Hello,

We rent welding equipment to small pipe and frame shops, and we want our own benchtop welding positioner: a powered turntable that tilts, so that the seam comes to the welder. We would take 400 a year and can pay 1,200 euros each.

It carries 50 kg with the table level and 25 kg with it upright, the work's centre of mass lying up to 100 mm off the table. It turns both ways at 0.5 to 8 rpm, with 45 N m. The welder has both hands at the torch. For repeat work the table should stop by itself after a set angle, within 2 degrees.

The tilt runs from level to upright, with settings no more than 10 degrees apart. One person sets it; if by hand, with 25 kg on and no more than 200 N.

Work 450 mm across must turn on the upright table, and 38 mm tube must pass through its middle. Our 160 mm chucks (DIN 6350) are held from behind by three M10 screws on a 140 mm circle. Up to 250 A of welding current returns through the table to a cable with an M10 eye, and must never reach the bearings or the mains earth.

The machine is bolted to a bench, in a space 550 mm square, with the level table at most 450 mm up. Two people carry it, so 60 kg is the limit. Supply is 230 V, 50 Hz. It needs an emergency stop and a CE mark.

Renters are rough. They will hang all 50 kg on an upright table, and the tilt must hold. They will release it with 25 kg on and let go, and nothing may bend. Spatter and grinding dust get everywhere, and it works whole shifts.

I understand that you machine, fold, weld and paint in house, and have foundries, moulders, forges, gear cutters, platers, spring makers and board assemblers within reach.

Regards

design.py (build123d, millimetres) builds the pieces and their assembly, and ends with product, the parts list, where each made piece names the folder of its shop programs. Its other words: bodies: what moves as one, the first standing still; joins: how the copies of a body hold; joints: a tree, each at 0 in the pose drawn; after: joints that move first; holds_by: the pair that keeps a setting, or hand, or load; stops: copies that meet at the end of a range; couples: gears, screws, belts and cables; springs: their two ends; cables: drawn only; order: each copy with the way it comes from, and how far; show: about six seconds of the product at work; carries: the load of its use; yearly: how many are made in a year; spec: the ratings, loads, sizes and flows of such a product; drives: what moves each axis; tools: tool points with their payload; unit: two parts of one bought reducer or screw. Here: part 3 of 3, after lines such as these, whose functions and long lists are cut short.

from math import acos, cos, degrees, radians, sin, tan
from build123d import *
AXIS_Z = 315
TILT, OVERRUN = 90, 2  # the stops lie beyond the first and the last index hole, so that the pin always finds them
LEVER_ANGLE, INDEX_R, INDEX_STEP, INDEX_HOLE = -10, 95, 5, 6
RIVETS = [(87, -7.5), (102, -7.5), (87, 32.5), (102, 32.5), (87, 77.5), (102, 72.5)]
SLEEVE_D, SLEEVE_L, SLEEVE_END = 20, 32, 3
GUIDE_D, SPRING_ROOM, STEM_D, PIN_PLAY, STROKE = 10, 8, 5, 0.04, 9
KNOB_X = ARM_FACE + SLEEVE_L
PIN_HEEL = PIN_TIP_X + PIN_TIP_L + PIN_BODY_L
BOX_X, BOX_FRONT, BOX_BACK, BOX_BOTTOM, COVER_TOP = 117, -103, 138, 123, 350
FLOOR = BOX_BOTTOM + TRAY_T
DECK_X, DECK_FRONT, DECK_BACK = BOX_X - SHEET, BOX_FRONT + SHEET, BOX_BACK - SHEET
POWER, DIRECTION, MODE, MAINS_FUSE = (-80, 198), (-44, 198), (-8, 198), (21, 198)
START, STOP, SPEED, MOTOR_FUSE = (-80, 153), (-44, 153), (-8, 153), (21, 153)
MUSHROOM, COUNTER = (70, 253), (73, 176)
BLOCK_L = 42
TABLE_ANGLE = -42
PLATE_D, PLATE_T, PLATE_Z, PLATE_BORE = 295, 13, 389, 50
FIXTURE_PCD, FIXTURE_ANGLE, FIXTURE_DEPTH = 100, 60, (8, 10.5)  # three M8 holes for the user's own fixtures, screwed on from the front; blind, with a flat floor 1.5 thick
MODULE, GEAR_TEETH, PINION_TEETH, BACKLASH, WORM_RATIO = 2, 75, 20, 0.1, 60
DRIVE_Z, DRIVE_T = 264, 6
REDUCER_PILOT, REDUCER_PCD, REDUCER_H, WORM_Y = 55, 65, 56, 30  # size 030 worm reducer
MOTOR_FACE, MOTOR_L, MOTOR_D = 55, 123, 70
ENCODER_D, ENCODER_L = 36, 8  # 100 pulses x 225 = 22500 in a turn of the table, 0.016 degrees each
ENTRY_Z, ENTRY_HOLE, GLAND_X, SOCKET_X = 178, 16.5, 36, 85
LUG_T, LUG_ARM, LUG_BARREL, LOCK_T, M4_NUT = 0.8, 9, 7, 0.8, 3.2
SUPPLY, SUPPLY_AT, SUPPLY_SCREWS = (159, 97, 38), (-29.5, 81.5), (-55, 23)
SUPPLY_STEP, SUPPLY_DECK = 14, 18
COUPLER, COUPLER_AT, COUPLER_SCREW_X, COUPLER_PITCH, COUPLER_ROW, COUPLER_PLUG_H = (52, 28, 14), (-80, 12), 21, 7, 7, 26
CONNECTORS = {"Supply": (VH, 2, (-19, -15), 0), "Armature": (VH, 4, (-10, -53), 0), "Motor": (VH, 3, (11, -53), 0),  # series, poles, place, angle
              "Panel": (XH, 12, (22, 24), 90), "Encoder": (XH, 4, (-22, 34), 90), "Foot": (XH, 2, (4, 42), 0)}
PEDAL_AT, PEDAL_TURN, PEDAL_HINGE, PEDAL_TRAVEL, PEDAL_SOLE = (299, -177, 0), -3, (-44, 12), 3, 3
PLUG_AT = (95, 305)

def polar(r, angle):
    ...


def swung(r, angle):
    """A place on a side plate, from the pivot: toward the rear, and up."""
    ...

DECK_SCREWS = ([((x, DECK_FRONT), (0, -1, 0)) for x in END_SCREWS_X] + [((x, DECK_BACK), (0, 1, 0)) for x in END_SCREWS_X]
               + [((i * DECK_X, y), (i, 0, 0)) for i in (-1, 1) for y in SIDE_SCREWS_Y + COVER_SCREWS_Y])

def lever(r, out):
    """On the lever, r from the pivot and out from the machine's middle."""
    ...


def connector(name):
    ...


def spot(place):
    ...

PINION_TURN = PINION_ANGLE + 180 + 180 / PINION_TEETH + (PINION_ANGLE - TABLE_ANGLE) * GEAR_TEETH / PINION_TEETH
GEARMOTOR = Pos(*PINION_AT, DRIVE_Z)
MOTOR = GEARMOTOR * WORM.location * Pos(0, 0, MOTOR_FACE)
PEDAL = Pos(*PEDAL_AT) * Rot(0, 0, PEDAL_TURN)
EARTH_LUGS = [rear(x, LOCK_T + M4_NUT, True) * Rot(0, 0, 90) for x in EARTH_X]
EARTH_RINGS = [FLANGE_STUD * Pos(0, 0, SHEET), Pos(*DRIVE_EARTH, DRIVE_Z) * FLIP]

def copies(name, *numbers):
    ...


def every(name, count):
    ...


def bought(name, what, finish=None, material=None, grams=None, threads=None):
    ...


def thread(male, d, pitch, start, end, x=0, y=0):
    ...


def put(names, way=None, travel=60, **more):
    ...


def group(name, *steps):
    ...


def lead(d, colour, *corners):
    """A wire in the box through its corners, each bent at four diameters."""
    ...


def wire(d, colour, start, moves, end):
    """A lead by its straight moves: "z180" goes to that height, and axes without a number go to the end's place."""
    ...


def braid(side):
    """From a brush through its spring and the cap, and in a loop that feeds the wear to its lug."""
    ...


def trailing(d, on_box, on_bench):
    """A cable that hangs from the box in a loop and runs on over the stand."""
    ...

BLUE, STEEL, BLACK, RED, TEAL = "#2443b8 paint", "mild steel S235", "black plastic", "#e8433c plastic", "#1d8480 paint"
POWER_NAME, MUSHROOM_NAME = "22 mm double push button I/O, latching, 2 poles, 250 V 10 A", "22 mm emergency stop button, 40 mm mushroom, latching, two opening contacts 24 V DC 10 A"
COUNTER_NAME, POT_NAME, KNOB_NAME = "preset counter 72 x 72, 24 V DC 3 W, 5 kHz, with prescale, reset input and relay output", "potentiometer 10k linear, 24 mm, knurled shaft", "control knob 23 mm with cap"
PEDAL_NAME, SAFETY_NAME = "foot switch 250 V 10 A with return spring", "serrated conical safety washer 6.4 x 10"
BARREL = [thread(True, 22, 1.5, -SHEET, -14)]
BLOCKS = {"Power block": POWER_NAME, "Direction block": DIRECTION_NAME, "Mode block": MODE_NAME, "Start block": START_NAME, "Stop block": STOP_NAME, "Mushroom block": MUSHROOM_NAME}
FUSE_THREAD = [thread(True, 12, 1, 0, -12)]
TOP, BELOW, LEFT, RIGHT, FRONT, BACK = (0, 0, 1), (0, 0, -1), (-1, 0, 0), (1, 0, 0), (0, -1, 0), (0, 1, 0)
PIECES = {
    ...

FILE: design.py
    **bought("Mushroom bezel", MUSHROOM_NAME, "chrome", "zinc", 28, BARREL), **bought("Mushroom button", MUSHROOM_NAME, "#fa4a45 plastic", "PC", 14),
    **{name: bought(name, device, "dark grey plastic", "PA6 V0", 35, [thread(False, 22, 1.5, 0, -14)])[name] for name, device in BLOCKS.items()},
    **bought("Mains fuse", "panel fuse holder with fuse 5 x 20, 250 V T2 A", BLACK, "bakelite", 9, FUSE_THREAD),
    **bought("Motor fuse", "panel fuse holder with fuse 5 x 20, F10 A", BLACK, "bakelite", 9, FUSE_THREAD), **bought("Fuse nut", "ISO4035 M12x1"),
    **bought("Potentiometer", POT_NAME, "zinc steel", "zinc", 18, [thread(True, 10, 0.75, 0, 7)]), **bought("Pot shaft", POT_NAME, "aluminium", "aluminium 6061-T6", 2),
    **bought("Pot nut", "ISO4035 M10x0.75"), **bought("Speed knob", KNOB_NAME, BLACK, "ABS", 5), **bought("Knob cap", KNOB_NAME, RED, "ABS", 1),
    **bought("Counter", COUNTER_NAME, "#26282a plastic", "ABS V0", 230), **bought("Counter window", COUNTER_NAME, "#4a3a45 plastic", "PC", 3),
    **bought("Counter keys", COUNTER_NAME, "#d9bfd3 plastic", "silicone", 2), **bought("Counter clip", "panel mounting clip for 72 x 72 instruments", "white plastic", "PA6", 12),
    **bought("Pedal base", PEDAL_NAME, TEAL, "aluminium A380", 230), **bought("Pedal treadle", PEDAL_NAME, TEAL, "aluminium A380", 150),
    **bought("Pedal pin", PEDAL_NAME, "zinc steel", STEEL, 10),
}

TABLE = ["Spindle-1", "Faceplate-1", "Slip ring-1", "Insulating disc-1", "Bore liner-1", "Main gear-1", "Gear key-1", "Tab washer-1", "Lock nut-1", *every("Bearing cone", 2),
         *every("Drive pin", 3), *every("Screw insulator", 3), *every("Cup washer", 3), *every("Safety washer", 3), *every("Faceplate screw", 3)]
OUTPUT_SHAFT = ["Reducer output-1", "Pinion-1", "Pinion key-1", "End washer-1", "End lock washer-1", "End screw-1"]
INDEX = ["Index pin-1", "Index knob-1", "Knob pin-1"]
# Pedal and mains plug lie loose on the bench, on their cables; they are counted to the stand
STAND = [*every("Foot rail", 2), *every("Cross member", 2), "Side plate left-1", "Side plate right-1", "Quadrant-1", *every("Drive rivet", len(RIVETS)), "End stop-1",
         *every("Stop buffer", 2), *every("Pivot bush", 2), *every("Bearing cap", 2), *every("Cap screw", 4), "Tube pad-1", "Pedal base-1", "Pedal pin-1", "Mains plug-1"]
COUNTS = {"Lug": 2, "Post": 4, "Housing screw": 4, "Bearing cup": 2, "Post washer": 4, "Post screw": 4, "Reducer screw": 4, "Screw insulator": 5, "Cup washer": 5, "Safety washer": 5,
          "Holder screw": 2, "Brush": 2, "Brush spring": 2, "Braid lug": 2, "Terminal washer": 2, "Terminal screw": 2, "Deck screw": len(DECK_SCREWS), "Panel screw": 6,
          "Wall screw": 2, "Supply screw": 2, "Socket screw": 2, "Standoff": 4, "Board screw": 4, "Stud washer": 2, "Entry nut": 2, "Earth nut": 4, "Earth screw": 2,
          "Earth washer": 2, "Earth lug": 2, "Bond ring": 2, "Bond washer": 2, "Side cover": 2, "Rim screw": 6, "Clinch nut": 6, "Fuse nut": 2, "Filter mat": 2}
ELSEWHERE = STAND + TABLE + OUTPUT_SHAFT + INDEX + ["Motor rotor-1", "Pedal treadle-1"]
BOX = [copy for name in PIECES for copy in every(name, COUNTS.get(name, 1)) if copy not in ELSEWHERE]


def all_of(name):
    return every(name, COUNTS[name])


# Where the wires end. Two wires under one screw lie beside each other, at -1 and 1.
TWIN = 2
COUNTER_TERMINALS = {"24 V": (22, 22), "0 V": (14, 22), "count": (-6, 22), "reset": (-14, 22), "common": (22, -22), "closes": (14, -22)}


def pole(device, across, up, beside=0):
    """One of the four terminals of a contact block; a contact lies between the left and the right one of a row."""
    return device[0] + 7 * across + TWIN * beside, DECK_FRONT + BLOCK_L, device[1] + 12 * up


def tag(device, up):
    return device[0], BOX_FRONT + 39, device[1] + 3.5 * up


def pot(across):
    return SPEED[0] + 5 * across, BOX_FRONT + 16, SPEED[1]


def supply(name, beside=0):
    row = ("+1", "+2", "-1", "-2", "PE", "N", "L").index(name) - 3
    return SUPPLY_AT[0] + (SUPPLY[0] - SUPPLY_STEP) / 2, SUPPLY_AT[1] + 9.5 * row + TWIN * beside, FLOOR + SUPPLY_DECK


def coupler(number, plug=False):
    """A screw terminal of the mains socket, or the same pole of its plug."""
    y, z = (-COUPLER_ROW, COUPLER_PLUG_H) if plug else (COUPLER_ROW, COUPLER[2])
    return COUPLER_AT[0] + COUPLER_PITCH * (number - 2.5), COUPLER_AT[1] + y, FLOOR + z


def pin(name, number):
    """Where a wire leaves a plug on the board."""
    (pitch, _, _, height), poles = CONNECTORS[name][:2]
    return spot(connector(name) * Pos(pitch * (number - (poles + 1) / 2), 0, height))


def strip(name, beside=0):
    """A terminal at the counter's back."""
    return COUNTER[0] + COUNTER_TERMINALS[name][0] + TWIN * beside, BOX_FRONT + 96, COUNTER[1] + COUNTER_TERMINALS[name][1]


def core(across, up):
    return GLAND_X + across, DECK_BACK - 8, ENTRY_Z + up


def socket_pin(across):
    return SOCKET_X + 3 * across, DECK_BACK - 14, ENTRY_Z


def barrel(place, side=1):
    return spot(place * Pos(side * LUG_ARM, 0, LUG_BARREL))


def encoder_lead(number):
    return -108, 85 + 2 * number, DRIVE_Z - (REDUCER_H + ENCODER_D) / 2 + 0.3


def motor_lead(across):
    return -88, 90 + 4 * across, DRIVE_Z - (REDUCER_H + MOTOR_D) / 2 + 0.5


BROWN, SKY, YELLOW, SCARLET, DARK, GREY, WHITE = "brown plastic", "light blue plastic", "#b5c92b plastic", "red plastic", "black rubber", "grey plastic", "white plastic"
POWER_WIRE, MAINS_WIRE, SIGNAL_WIRE = 2.5, 2, 1.2  # over the insulation of 1.5, 0.75 and 0.25 mm2

# Rails:
#   230 V AC, 0.8 A: plug, cord, gland, mains coupler, 2 A fuse, power switch, mains coupler, supply unit.
#   Earth: from the cord to its own screw in the tray, and on to the supply unit; from a second screw to the front panel and to the
#   drive plate, which carries it to the deck. The covers lie on masked faces of deck and tray. Faceplate and brushes are not earthed.
#   24 V DC, 6.5 A: from the supply unit straight to the speed board, whose capacitors charge as the unit starts; 1.5 mm2 wire.
#   12 V DC, 20 mA, and from it 5 V DC, 10 mA: made on the speed board for its gate driver and controller.
#   Motor, 4.6 A rated: run relay and half bridge on the board, armature plug, 10 A fuse, emergency stop, reversing switch, motor plug.
#   The board closes the relay without current, ramps up, holds the speed by the encoder, limits the armature to 6.1 A and trips on
#   a stall. The fuse only clears a short, and the motor's thermal switch backs the trip. The worm needs no brake.
#   Control, 24 V, 0.2 A, behind a resettable fuse on the board: the panel plug feeds the emergency stop's second contact and the stop
#   button, and these feed the relay's coil, the start button, the mode selector and, by the foot plug, the pedal.
#   Counter, on the panel plug: it counts the encoder's second track and is held at zero by the board, except in an automatic run,
#   which its contact ends. The potentiometer has 5 V from the same plug; the encoder has 24 V from its own.
#   Welding return, 250 A: faceplate, slip ring, two brushes, two sleeved braids, brush cap, stud. None of it enters the box.
#   There is no fan: up to 90 W of losses leave by the walls, and by air that rises between the floor's slots and the rear cover's.
# Cord and pedal cable lie loose and are dragged along as the box tilts; here they keep their places on the stand
# The wires in the box are drawn without the ties of their looms, and without the slack for plugging them in
CABLES = [
    trailing(6.5, [((GLAND_X, DECK_BACK - 8, ENTRY_Z), BACK), ((GLAND_X, DECK_BACK + 26, ENTRY_Z), BACK), ((GLAND_X, 181, ENTRY_Z - 8), (0, 1, -1))],
             [((-5, 42, 23.3), LEFT), ((-32, 70, 23.3), BACK), ((-20, 120, 12), (0.3, 1, 0)), ((0, 168, 23.3), (0.4, 1, 0)), ((22, 224, 23.3), (0.4, 1, 0)),
              ((60, 292, 14), (1, 0.5, 0)), ((*PLUG_AT, 18), RIGHT)]),  # mains cord, 3 x 0.75 mm2
    trailing(6, [((SOCKET_X, DECK_BACK + 36, ENTRY_Z), BACK), ((SOCKET_X, 190, ENTRY_Z - 7), (0, 1, -1))],
             [((48, 16, 23), LEFT), ((22, 44, 23), BACK), ((26, 70, 23), (0.3, 1, 0)), ((45, 118, 12), (0.5, 1, 0)), ((66, 166, 23), (0.3, 1, 0)), ((82, 224, 23), (0.3, 1, 0)),
              ((112, 268, 9), (1, 0.6, -0.2)), ((190, 278, 3), RIGHT), ((310, 160, 3), (0.4, -1, 0)), ((322, 8, 17), (-0.1, -1, 0.1)),
              (spot(PEDAL * Pos(0, 75, 22)), (*polar(1, PEDAL_TURN - 90), 0)), (spot(PEDAL * Pos(0, 56, 22)), (*polar(1, PEDAL_TURN - 90), 0))]),  # pedal, 2 x 0.75 mm2
    braid(-1), braid(1),
    lead(MAINS_WIRE, YELLOW, core(2, 0), (38, 60, 178), (68, 60, 187), (68, 100, 187), (61, 112, 187), barrel(EARTH_LUGS[0], 1)),  # earth, from the cord, in a loop: it is the last core to come taut
    lead(MAINS_WIRE, YELLOW, barrel(EARTH_LUGS[0], -1), (61, 91, 169), (43, 91, 169), supply("PE")),  # earth, to the supply unit
    lead(MAINS_WIRE, YELLOW, barrel(EARTH_LUGS[1], -1), (-82, 32, 169), (-112, 32, 169), (-112, 32, 253), (-96, 32, 253), (-96, -94, 253), barrel(EARTH_RINGS[0])),  # earth, to the front panel
    lead(MAINS_WIRE, YELLOW, barrel(EARTH_LUGS[1], 1), (-82, 32, 187), (-82, 32, 242), (-82, -32, 242), (-61, -32, 242), barrel(EARTH_RINGS[1])),  # earth, to the drive plate
    wire(MAINS_WIRE, BROWN, core(-2, -2), "y77 x y z", coupler(1)),  # live, from the cord
    wire(MAINS_WIRE, SKY, core(-2, 2), "y36 x y z", coupler(2)),  # neutral, from the cord
    wire(MAINS_WIRE, BROWN, coupler(1, True), "z y-55 x y", tag(MAINS_FUSE, -1)),  # live, to the fuse
    wire(MAINS_WIRE, BROWN, tag(MAINS_FUSE, 1), "y-50 xz y", pole(POWER, 1, 1)),  # live, to the power switch
    wire(MAINS_WIRE, SKY, coupler(2, True), "z x-57 y-50 x y", pole(POWER, 1, -1)),  # neutral, to the power switch
    wire(MAINS_WIRE, BROWN, pole(POWER, -1, 1), "y x-58 z162 x z", coupler(3, True)),  # switched live
    wire(MAINS_WIRE, SKY, pole(POWER, -1, -1), "y-51 x z161 y z", coupler(4, True)),  # switched neutral
    wire(MAINS_WIRE, BROWN, coupler(3), "z167 xy z", supply("L")),  # live, to the supply unit
    wire(MAINS_WIRE, SKY, coupler(4), "z166 xy z", supply("N")),  # neutral, to the supply unit
    wire(POWER_WIRE, SCARLET, supply("+1"), "z185 x81 z165 x z", pin("Supply", 1)),  # 24 V, to the board
    wire(POWER_WIRE, DARK, supply("-1"), "z162 y92 x y z", pin("Supply", 2)),  # 0 V, to the board
    wire(POWER_WIRE, SCARLET, pin("Armature", 1), "z212 y-51 x z y", tag(MOTOR_FUSE, -1)),  # armature plus, to the fuse
    wire(POWER_WIRE, SCARLET, tag(MOTOR_FUSE, 1), "y-52 x-9 y-32 z x y", pole(MUSHROOM, -1, -1)),  # armature plus, to the emergency stop
    wire(POWER_WIRE, SCARLET, pole(MUSHROOM, 1, -1), "y-49 xz y", pole(DIRECTION, 1, 1)),  # armature plus, to the reversing switch
    wire(POWER_WIRE, DARK, pin("Armature", 2), "z215 y-44 x z y", pole(DIRECTION, 1, -1)),  # armature minus, to the reversing switch
    wire(POWER_WIRE, SCARLET, pole(DIRECTION, -1, 1), "y-46 z230 x y z", pin("Armature", 3)),  # armature, back from the reversing switch
    wire(POWER_WIRE, DARK, pole(DIRECTION, -1, -1), "y35 x y z", pin("Armature", 4)),  # armature, back from the reversing switch
    wire(POWER_WIRE, DARK, pin("Motor", 1), "z190 xy z", motor_lead(-1)),  # motor lead
    wire(POWER_WIRE, SCARLET, pin("Motor", 3), "z183 xy z", motor_lead(1)),  # motor lead
    wire(SIGNAL_WIRE, SCARLET, pin("Panel", 1), "z172 x37 y-54 z x y", pole(MUSHROOM, 1, 1)),  # control 24 V, to the emergency stop
    wire(SIGNAL_WIRE, GREY, pole(MUSHROOM, -1, 1), "y-54 z254 y-32 x z y", pole(STOP, 1, 1)),  # on to the stop button
    wire(SIGNAL_WIRE, GREY, pole(STOP, -1, 1, -1), "y-54 x y", pole(START, 1, 1, 1)),  # ready, to the start button
    wire(SIGNAL_WIRE, GREY, pole(START, 1, 1, -1), "y-53 xz y", pole(MODE, -1, 1)),  # ready, to the mode selector
    wire(SIGNAL_WIRE, GREY, pole(STOP, -1, 1, 1), "y29 x55 y x z", pin("Panel", 2)),  # ready, to the board
    wire(SIGNAL_WIRE, WHITE, pole(START, -1, 1), "y27 z175 x y z", pin("Panel", 3)),  # start
    wire(SIGNAL_WIRE, WHITE, pole(MODE, 1, 1), "y-54 x27 z168 y x z", pin("Panel", 4)),  # automatic
    wire(SIGNAL_WIRE, SCARLET, pin("Panel", 5), "z x y", strip("24 V", -1)),  # counter, 24 V
    wire(SIGNAL_WIRE, SCARLET, strip("24 V", 1), "y-2 xz y", strip("common")),  # 24 V, to the counter's contact
    wire(SIGNAL_WIRE, DARK, pin("Panel", 6), "z x y", strip("0 V")),  # counter, 0 V
    wire(SIGNAL_WIRE, WHITE, pin("Panel", 7), "z x80 y-2 x y", strip("count")),  # counter, pulses
    wire(SIGNAL_WIRE, WHITE, pin("Panel", 8), "z x y", strip("reset")),  # counter, reset
    wire(SIGNAL_WIRE, WHITE, pin("Panel", 9), "z x54 y10 x y", strip("closes")),  # counter, preset reached
    wire(SIGNAL_WIRE, SCARLET, pin("Panel", 10), "z171 x31 y-56 x z y", pot(1)),  # potentiometer, 5 V
    wire(SIGNAL_WIRE, WHITE, pin("Panel", 11), "z173 x30 y-59 x z y", pot(0)),  # potentiometer, wiper
    wire(SIGNAL_WIRE, DARK, pin("Panel", 12), "z171 x29 y-40 z x y", pot(-1)),  # potentiometer, 0 V
    wire(SIGNAL_WIRE, GREY, pin("Foot", 1), "z153 x72 z x y", socket_pin(-1)),  # ready, to the pedal
    wire(SIGNAL_WIRE, WHITE, pin("Foot", 2), "z152 x98 z x y", socket_pin(1)),  # pedal
    wire(SIGNAL_WIRE, SCARLET, pin("Encoder", 1), "z150 x49 z193 x y z", encoder_lead(1)),  # encoder, 24 V
    wire(SIGNAL_WIRE, DARK, pin("Encoder", 2), "z165 y z194 x z", encoder_lead(2)),  # encoder, 0 V
    wire(SIGNAL_WIRE, WHITE, pin("Encoder", 3), "z169 x26 y z194 x z", encoder_lead(3)),  # encoder, track A
    wire(SIGNAL_WIRE, WHITE, pin("Encoder", 4), "z169 x-30 z199 x y z", encoder_lead(4)),  # encoder, track B
]

product = {
    "name": "Welding positioner 50 kg",
    "yearly": 400,
    "pieces": PIECES,
    "bodies": {"stand": STAND, "box": BOX, "table": TABLE, "output shaft": OUTPUT_SHAFT, "rotor": ["Motor rotor-1"], "index": INDEX, "treadle": ["Pedal treadle-1"]},
    "joins": [
        # Fillet welds, MIG on stand and box, TIG on lever and slip ring; the lugs are welded through and ground flush with the deck,
        # and their wings have a 4 mm fillet inside as well. The beads are not drawn
        ["Side plate left-1", "Foot rail-1", "weld"], ["Side plate right-1", "Foot rail-2", "weld"],
        *[[member, rail, "weld"] for member in every("Cross member", 2) for rail in every("Foot rail", 2)],
        *[[piece, "Deck-1", "weld"] for piece in all_of("Lug") + all_of("Post")],
        ["Trunnion left-1", "Lug-1", "weld"], ["Trunnion right-1", "Lug-2", "weld"], ["Guard tube-1", "Tray-1", "weld"],
        ["End stop-1", "Side plate right-1", "weld"], ["Stop arm-1", "Trunnion right-1", "weld"], ["Slip ring-1", "Faceplate-1", "weld"],
        *[[piece, "Lever arm-1", "weld"] for piece in ("Lever hub-1", "Handle-1", "Index sleeve-1")],
        # Rivets, cross pin and knob pin grip by their grooves or slot, and are drawn plain at the size of their holes
        *[[rivet, "Side plate left-1", "press"] for rivet in every("Drive rivet", len(RIVETS))],
        *[[drive_pin, "Spindle-1", "press"] for drive_pin in every("Drive pin", 3)],
        ["Pivot bush-1", "Bearing cap-1", "clamp"], ["Pivot bush-2", "Bearing cap-2", "clamp"],
        *[[ring, "Bearing housing-1", "press"] for ring in all_of("Bearing cup") + ["Lip seal-1"]],
        ["Bearing cone-1", "Spindle-1", "press"],
        ["Cross pin-1", "Trunnion left-1", "press"], ["Knob pin-1", "Index knob-1", "press"],
        # Standoffs, nuts and stud are clinched into the sheet before it is coated
        *[[standoff, "Tray-1", "press"] for standoff in all_of("Standoff")], *[[piece, "Front panel-1", "press"] for piece in all_of("Clinch nut") + ["Bond stud-1"]],
        ["Speed knob-1", "Pot shaft-1", "press"], ["Counter clip-1", "Counter-1", "clamp"], ["Badge plate-1", "Front panel-1", "glue"],
        ["Deck apron-1", "Deck-1", "glue"], ["Neck shield-1", "Deck apron-1", "glue"], ["Bore liner-1", "Insulating disc-1", "glue"],
        ["Tube pad-1", "Cross member-1", "glue"], ["Filter mat-1", "Tray-1", "glue"], ["Filter mat-2", "Rear cover-1", "glue"],
        *[[f"{name} header-1", "Speed board-1", "solder"] for name in CONNECTORS],
        *[[f"{name} plug-1", f"{name} header-1", "press"] for name in CONNECTORS], ["Mains coupler-1", "Mains socket-1", "press"],
    ],
    "joints": [
        {"name": "tilt", "type": "hinge", "on": "stand", "moves": "box", "at": [0, 0, AXIS_Z], "axis": LEFT, "range": [-OVERRUN, TILT + OVERRUN],
         "after": {"index": STROKE}, "holds_by": ["Index pin-1", "Side plate left-1"]},
        {"name": "rotation", "type": "hinge", "on": "box", "moves": "table", "at": [0, 0, AXIS_Z], "axis": TOP},
        {"name": "pinion", "type": "hinge", "on": "box", "moves": "output shaft", "at": spot(GEARMOTOR), "axis": TOP},
        {"name": "rotor", "type": "hinge", "on": "box", "moves": "rotor", "at": spot(MOTOR), "axis": LEFT},
        {"name": "index", "type": "slide", "on": "box", "moves": "index", "at": spot(lever(INDEX_R, PIN_HEEL)), "axis": LEFT, "range": [0, STROKE]},
        {"name": "pedal", "type": "hinge", "on": "stand", "moves": "treadle", "at": spot(PEDAL * Pos(0, *PEDAL_HINGE)), "axis": [*polar(-1, PEDAL_TURN), 0], "range": [0, PEDAL_TRAVEL]},
    ],
    "stops": [
        {"joint": "tilt", "at": -OVERRUN, "between": ["Stop arm-1", "End stop-1"]}, {"joint": "tilt", "at": TILT + OVERRUN, "between": ["Stop arm-1", "Stop buffer-2"]},
        {"joint": "index", "at": 0, "between": ["Index knob-1", "Index sleeve-1"]}, {"joint": "index", "at": STROKE, "between": ["Index pin-1", "Index sleeve-1"]},
        {"joint": "pedal", "at": 0, "between": ["Pedal treadle-1", "Pedal base-1"]}, {"joint": "pedal", "at": PEDAL_TRAVEL, "between": ["Pedal treadle-1", "Pedal base-1"]},
    ],
    "couples": [
        {"follows": "pinion", "drive": "rotation", "ratio": -GEAR_TEETH / PINION_TEETH, "between": ["Pinion-1", "Main gear-1"]},
        {"follows": "rotor", "drive": "pinion", "ratio": WORM_RATIO, "between": ["Motor rotor-1", "Reducer output-1"], "unit": True},
    ],
    "springs": [{"copy": "Index spring-1", "from": ["index", spot(lever(INDEX_R, PIN_HEEL))], "to": ["box", spot(lever(INDEX_R, KNOB_X - SLEEVE_END))]}],
    "drives": [{"joint": "rotation", "by": ["Motor stator-1", "Motor rotor-1"], "rated": 45, "peak": 60, "speed": 48}],  # the board's limit of 6.1 A sets the peak; the worm locks itself, so there is no brake
    "tools": [{"on": "Faceplate-1", "at": [0, 0, PLATE_Z + PLATE_T], "payload_kg": 50}],
    "carries": [{"on": ["Faceplate-1"], "newtons": 490}],
    "cables": CABLES,
    # Stand, box frame, tray and lever are finish-machined and coated when their welds are done, before the next piece goes on. A sleeve backs the
    # upper cone while the spindle is pressed into it. The screws of housing and reducer get threadlocker, the bearings and gears grease; tray and
    # panel are wired on the bench. Hub and trunnion are reamed together with the plate level and the pin home. The steps leave this out
    "order": [
        put("Foot rail-1"), put(every("Cross member", 2), RIGHT), put("Foot rail-2", RIGHT), put(["Side plate left-1", "Side plate right-1"], TOP),
        put("End stop-1", LEFT), put("Quadrant-1", LEFT), put(every("Drive rivet", len(RIVETS)), LEFT), put(every("Stop buffer", 2), BACK), put("Tube pad-1", TOP),
        group("box",
              put("Deck-1"), put(all_of("Lug"), BELOW), put("Trunnion left-1", LEFT), put("Trunnion right-1", RIGHT), put("Stop arm-1", RIGHT), put(all_of("Post"), BELOW),

              group("housing", put("Bearing housing-1"), put(["Bearing cup-1", "Bearing cone-1"], TOP), put("Lip seal-1", TOP), put("Spindle-1", TOP, 150),
                    put(["Bearing cup-2", "Bearing cone-2"], BELOW, 90), put("Gear key-1", (*polar(1, TABLE_ANGLE), 0), 20), put(every("Drive pin", 3), TOP)),
              put("@housing", BELOW, 150), put(all_of("Housing screw"), BELOW),
              put("Main gear-1", BELOW, 120), put("Tab washer-1", BELOW, 100), put("Lock nut-1", BELOW, 100),
              group("drive", put(["Reducer case-1", "Reducer output-1", "Motor stator-1", "Motor rotor-1", "Motor encoder-1"]), put("Drive plate-1", TOP), put(all_of("Reducer screw"), TOP),
                    put("Pinion key-1", (*polar(1, PINION_TURN), 0), 15), put("Pinion-1", TOP), put("End washer-1", TOP), put("End lock washer-1", TOP), put("End screw-1", TOP),
                    put("Bond ring-2", BELOW), put("Bond washer-2", BELOW), put("Bond screw-1", BELOW)),
              put("@drive", BELOW, 120), put(all_of("Post washer"), BELOW), put(all_of("Post screw"), BELOW),
              put("Deck apron-1", TOP), put("Neck shield-1", TOP), put("Brush carrier-1", TOP), put("Brush holder-1", TOP), put(copies("Screw insulator", 4, 5), TOP), put(copies("Cup washer", 4, 5), TOP),
              put(copies("Safety washer", 4, 5), TOP), put(all_of("Holder screw"), TOP),
              group("tray", put("Tray-1"), put("Guard tube-1", TOP), put(all_of("Standoff"), BELOW), put("Power supply-1", TOP), put(all_of("Supply screw"), BELOW),
                    group("board", put("Speed board-1"), put([f"{name} header-1" for name in CONNECTORS], TOP)), put("@board", TOP), put(all_of("Board screw"), TOP),
                    put(["Cord gland-1", "Pedal socket-1"] + all_of("Earth screw"), BACK), put(all_of("Entry nut") + all_of("Earth washer"), FRONT),
                    put(copies("Earth nut", 1, 2), FRONT), put(all_of("Earth lug"), FRONT), put(copies("Earth nut", 3, 4), FRONT),
                    put("Mains socket-1", TOP), put(all_of("Socket screw"), TOP), put(["Supply plug-1", "Foot plug-1"], TOP), put("Filter mat-1", TOP),
                    put("Side cover-1", LEFT), put(copies("Rim screw", 1, 2), LEFT), put("Side cover-2", RIGHT), put(copies("Rim screw", 4, 5), RIGHT)),
              put("@tray", BELOW, 260), put(copies("Deck screw", 7, 8), LEFT), put(copies("Deck screw", 11, 12), RIGHT),
              group("panel", put("Front panel-1"), put(copies("Clinch nut", 1, 2, 3), RIGHT, 15), put(copies("Clinch nut", 4, 5, 6), LEFT, 15), put("Bond stud-1", LEFT, 15),
                    put("Bond ring-1", RIGHT, 15), put("Bond washer-1", RIGHT, 15), put("Bond nut-1", RIGHT, 15), put("Badge plate-1", FRONT),
                    put(["Power switch-1", "On key-1", "Off key-1"], FRONT), *[put([f"{name} bezel-1", f"{name} knob-1"], FRONT) for name in ("Direction", "Mode")],
                    *[put([f"{name} bezel-1", f"{name} button-1"], FRONT) for name in ("Start", "Stop", "Mushroom")], put([f"{name}-1" for name in BLOCKS], BACK),
                    put(["Mains fuse-1", "Motor fuse-1"], FRONT), put(all_of("Fuse nut"), BACK),
                    put(["Potentiometer-1", "Pot shaft-1"], BACK), put("Pot nut-1", FRONT), put(["Speed knob-1", "Knob cap-1"], FRONT),
                    put(["Counter-1", "Counter window-1", "Counter keys-1"], FRONT, 110), put("Counter clip-1", BACK, 110)),
              *[put(f"{name}-1", path=[[0, 0, 35], [0, -240, 0]]) for name in ("Encoder plug", "Panel plug", "Motor plug", "Armature plug", "Mains coupler")],
              put("@panel", FRONT, 120), put(copies("Deck screw", 1, 2, 3), FRONT), put(copies("Panel screw", 1, 2, 3), LEFT), put(copies("Panel screw", 4, 5, 6), RIGHT),
              group("rear cover", put("Rear cover-1"), put("Filter mat-2", FRONT)), put("@rear cover", BACK, 140), put(copies("Deck screw", 4, 5, 6) + all_of("Wall screw"), BACK),
              put(copies("Deck screw", 9, 10) + ["Rim screw-3"], LEFT), put(copies("Deck screw", 13, 14) + ["Rim screw-6"], RIGHT)),
        put("@box", TOP, 300), put("Pivot bush-1", LEFT), put("Pivot bush-2", RIGHT), put(every("Bearing cap", 2), TOP), put(every("Cap screw", 4), TOP),
        group("lever", put("Lever hub-1"), put("Lever arm-1", (0, *swung(1, LEVER_ANGLE))), put(["Handle-1", "Index sleeve-1"], LEFT),
              put("Index spring-1", RIGHT), put("Index pin-1", RIGHT, 90), put("Index knob-1", LEFT), put("Knob pin-1", (0, *swung(-1, LEVER_ANGLE)), 25)),
        put("Thrust collar-1", LEFT), put("@lever", LEFT), put("Cross pin-1", (0, *swung(1, LEVER_ANGLE + 90))),
        group("faceplate", put("Faceplate-1"), put("Slip ring-1", BELOW)), group("disc", put("Insulating disc-1"), put("Bore liner-1", BELOW)), put("@disc", TOP, 300), put("@faceplate", TOP),
        put(every("Screw insulator", 3), TOP), put(every("Cup washer", 3), TOP), put(every("Safety washer", 3), TOP), put(every("Faceplate screw", 3), TOP),
        put(all_of("Brush"), BACK, 100), put(all_of("Brush spring"), BACK),
        group("brush cap", put("Brush cap-1"), put("Return stud-1", FRONT), put("Stud washer-1", BACK), put("Stud nut-1", BACK)),
        put("@brush cap", BACK), put(all_of("Braid lug"), BACK), put(all_of("Terminal washer"), BACK), put(all_of("Terminal screw"), BACK),
        put("Stud washer-2", BACK), put("Wing nut-1", BACK), put("Pedal plug-1", BACK),
        put(["Pedal base-1", "Pedal pin-1", "Pedal treadle-1"], TOP), put("Mains plug-1", TOP),
    ],
    "show": [
        {"move": {"pedal": PEDAL_TRAVEL}, "seconds": 0.2}, {"move": {"rotation": 72}, "seconds": 1.5, "steady": True}, {"move": {"pedal": 0}, "seconds": 0.2},
        {"move": {"index": STROKE}, "seconds": 0.3}, {"move": {"tilt": TILT}, "seconds": 1.5}, {"move": {"index": 0}, "seconds": 0.3},
        {"move": {"pedal": PEDAL_TRAVEL}, "seconds": 0.2}, {"move": {"rotation": 192}, "seconds": 2.5, "steady": True}, {"move": {"pedal": 0}, "seconds": 0.2},
    ],
    "spec": {
        "grams": 51000,
        "volts": 230, "watts": 150,
        "loads": [{"joint": "rotation", "newton_metres": 45}, {"on": "Faceplate-1", "newtons": 490, "way": [0, 1, 0], "at": [0, 0, PLATE_Z + PLATE_T + 100]},
                  {"on": "Stud nut-1", "newtons": 150, "way": [0, 0, -1]}],  # the drive; the work, tilted; a tug on the welding return
        "mates": [["Faceplate-1", f"PCD {FIXTURE_PCD}"]],
    },
}
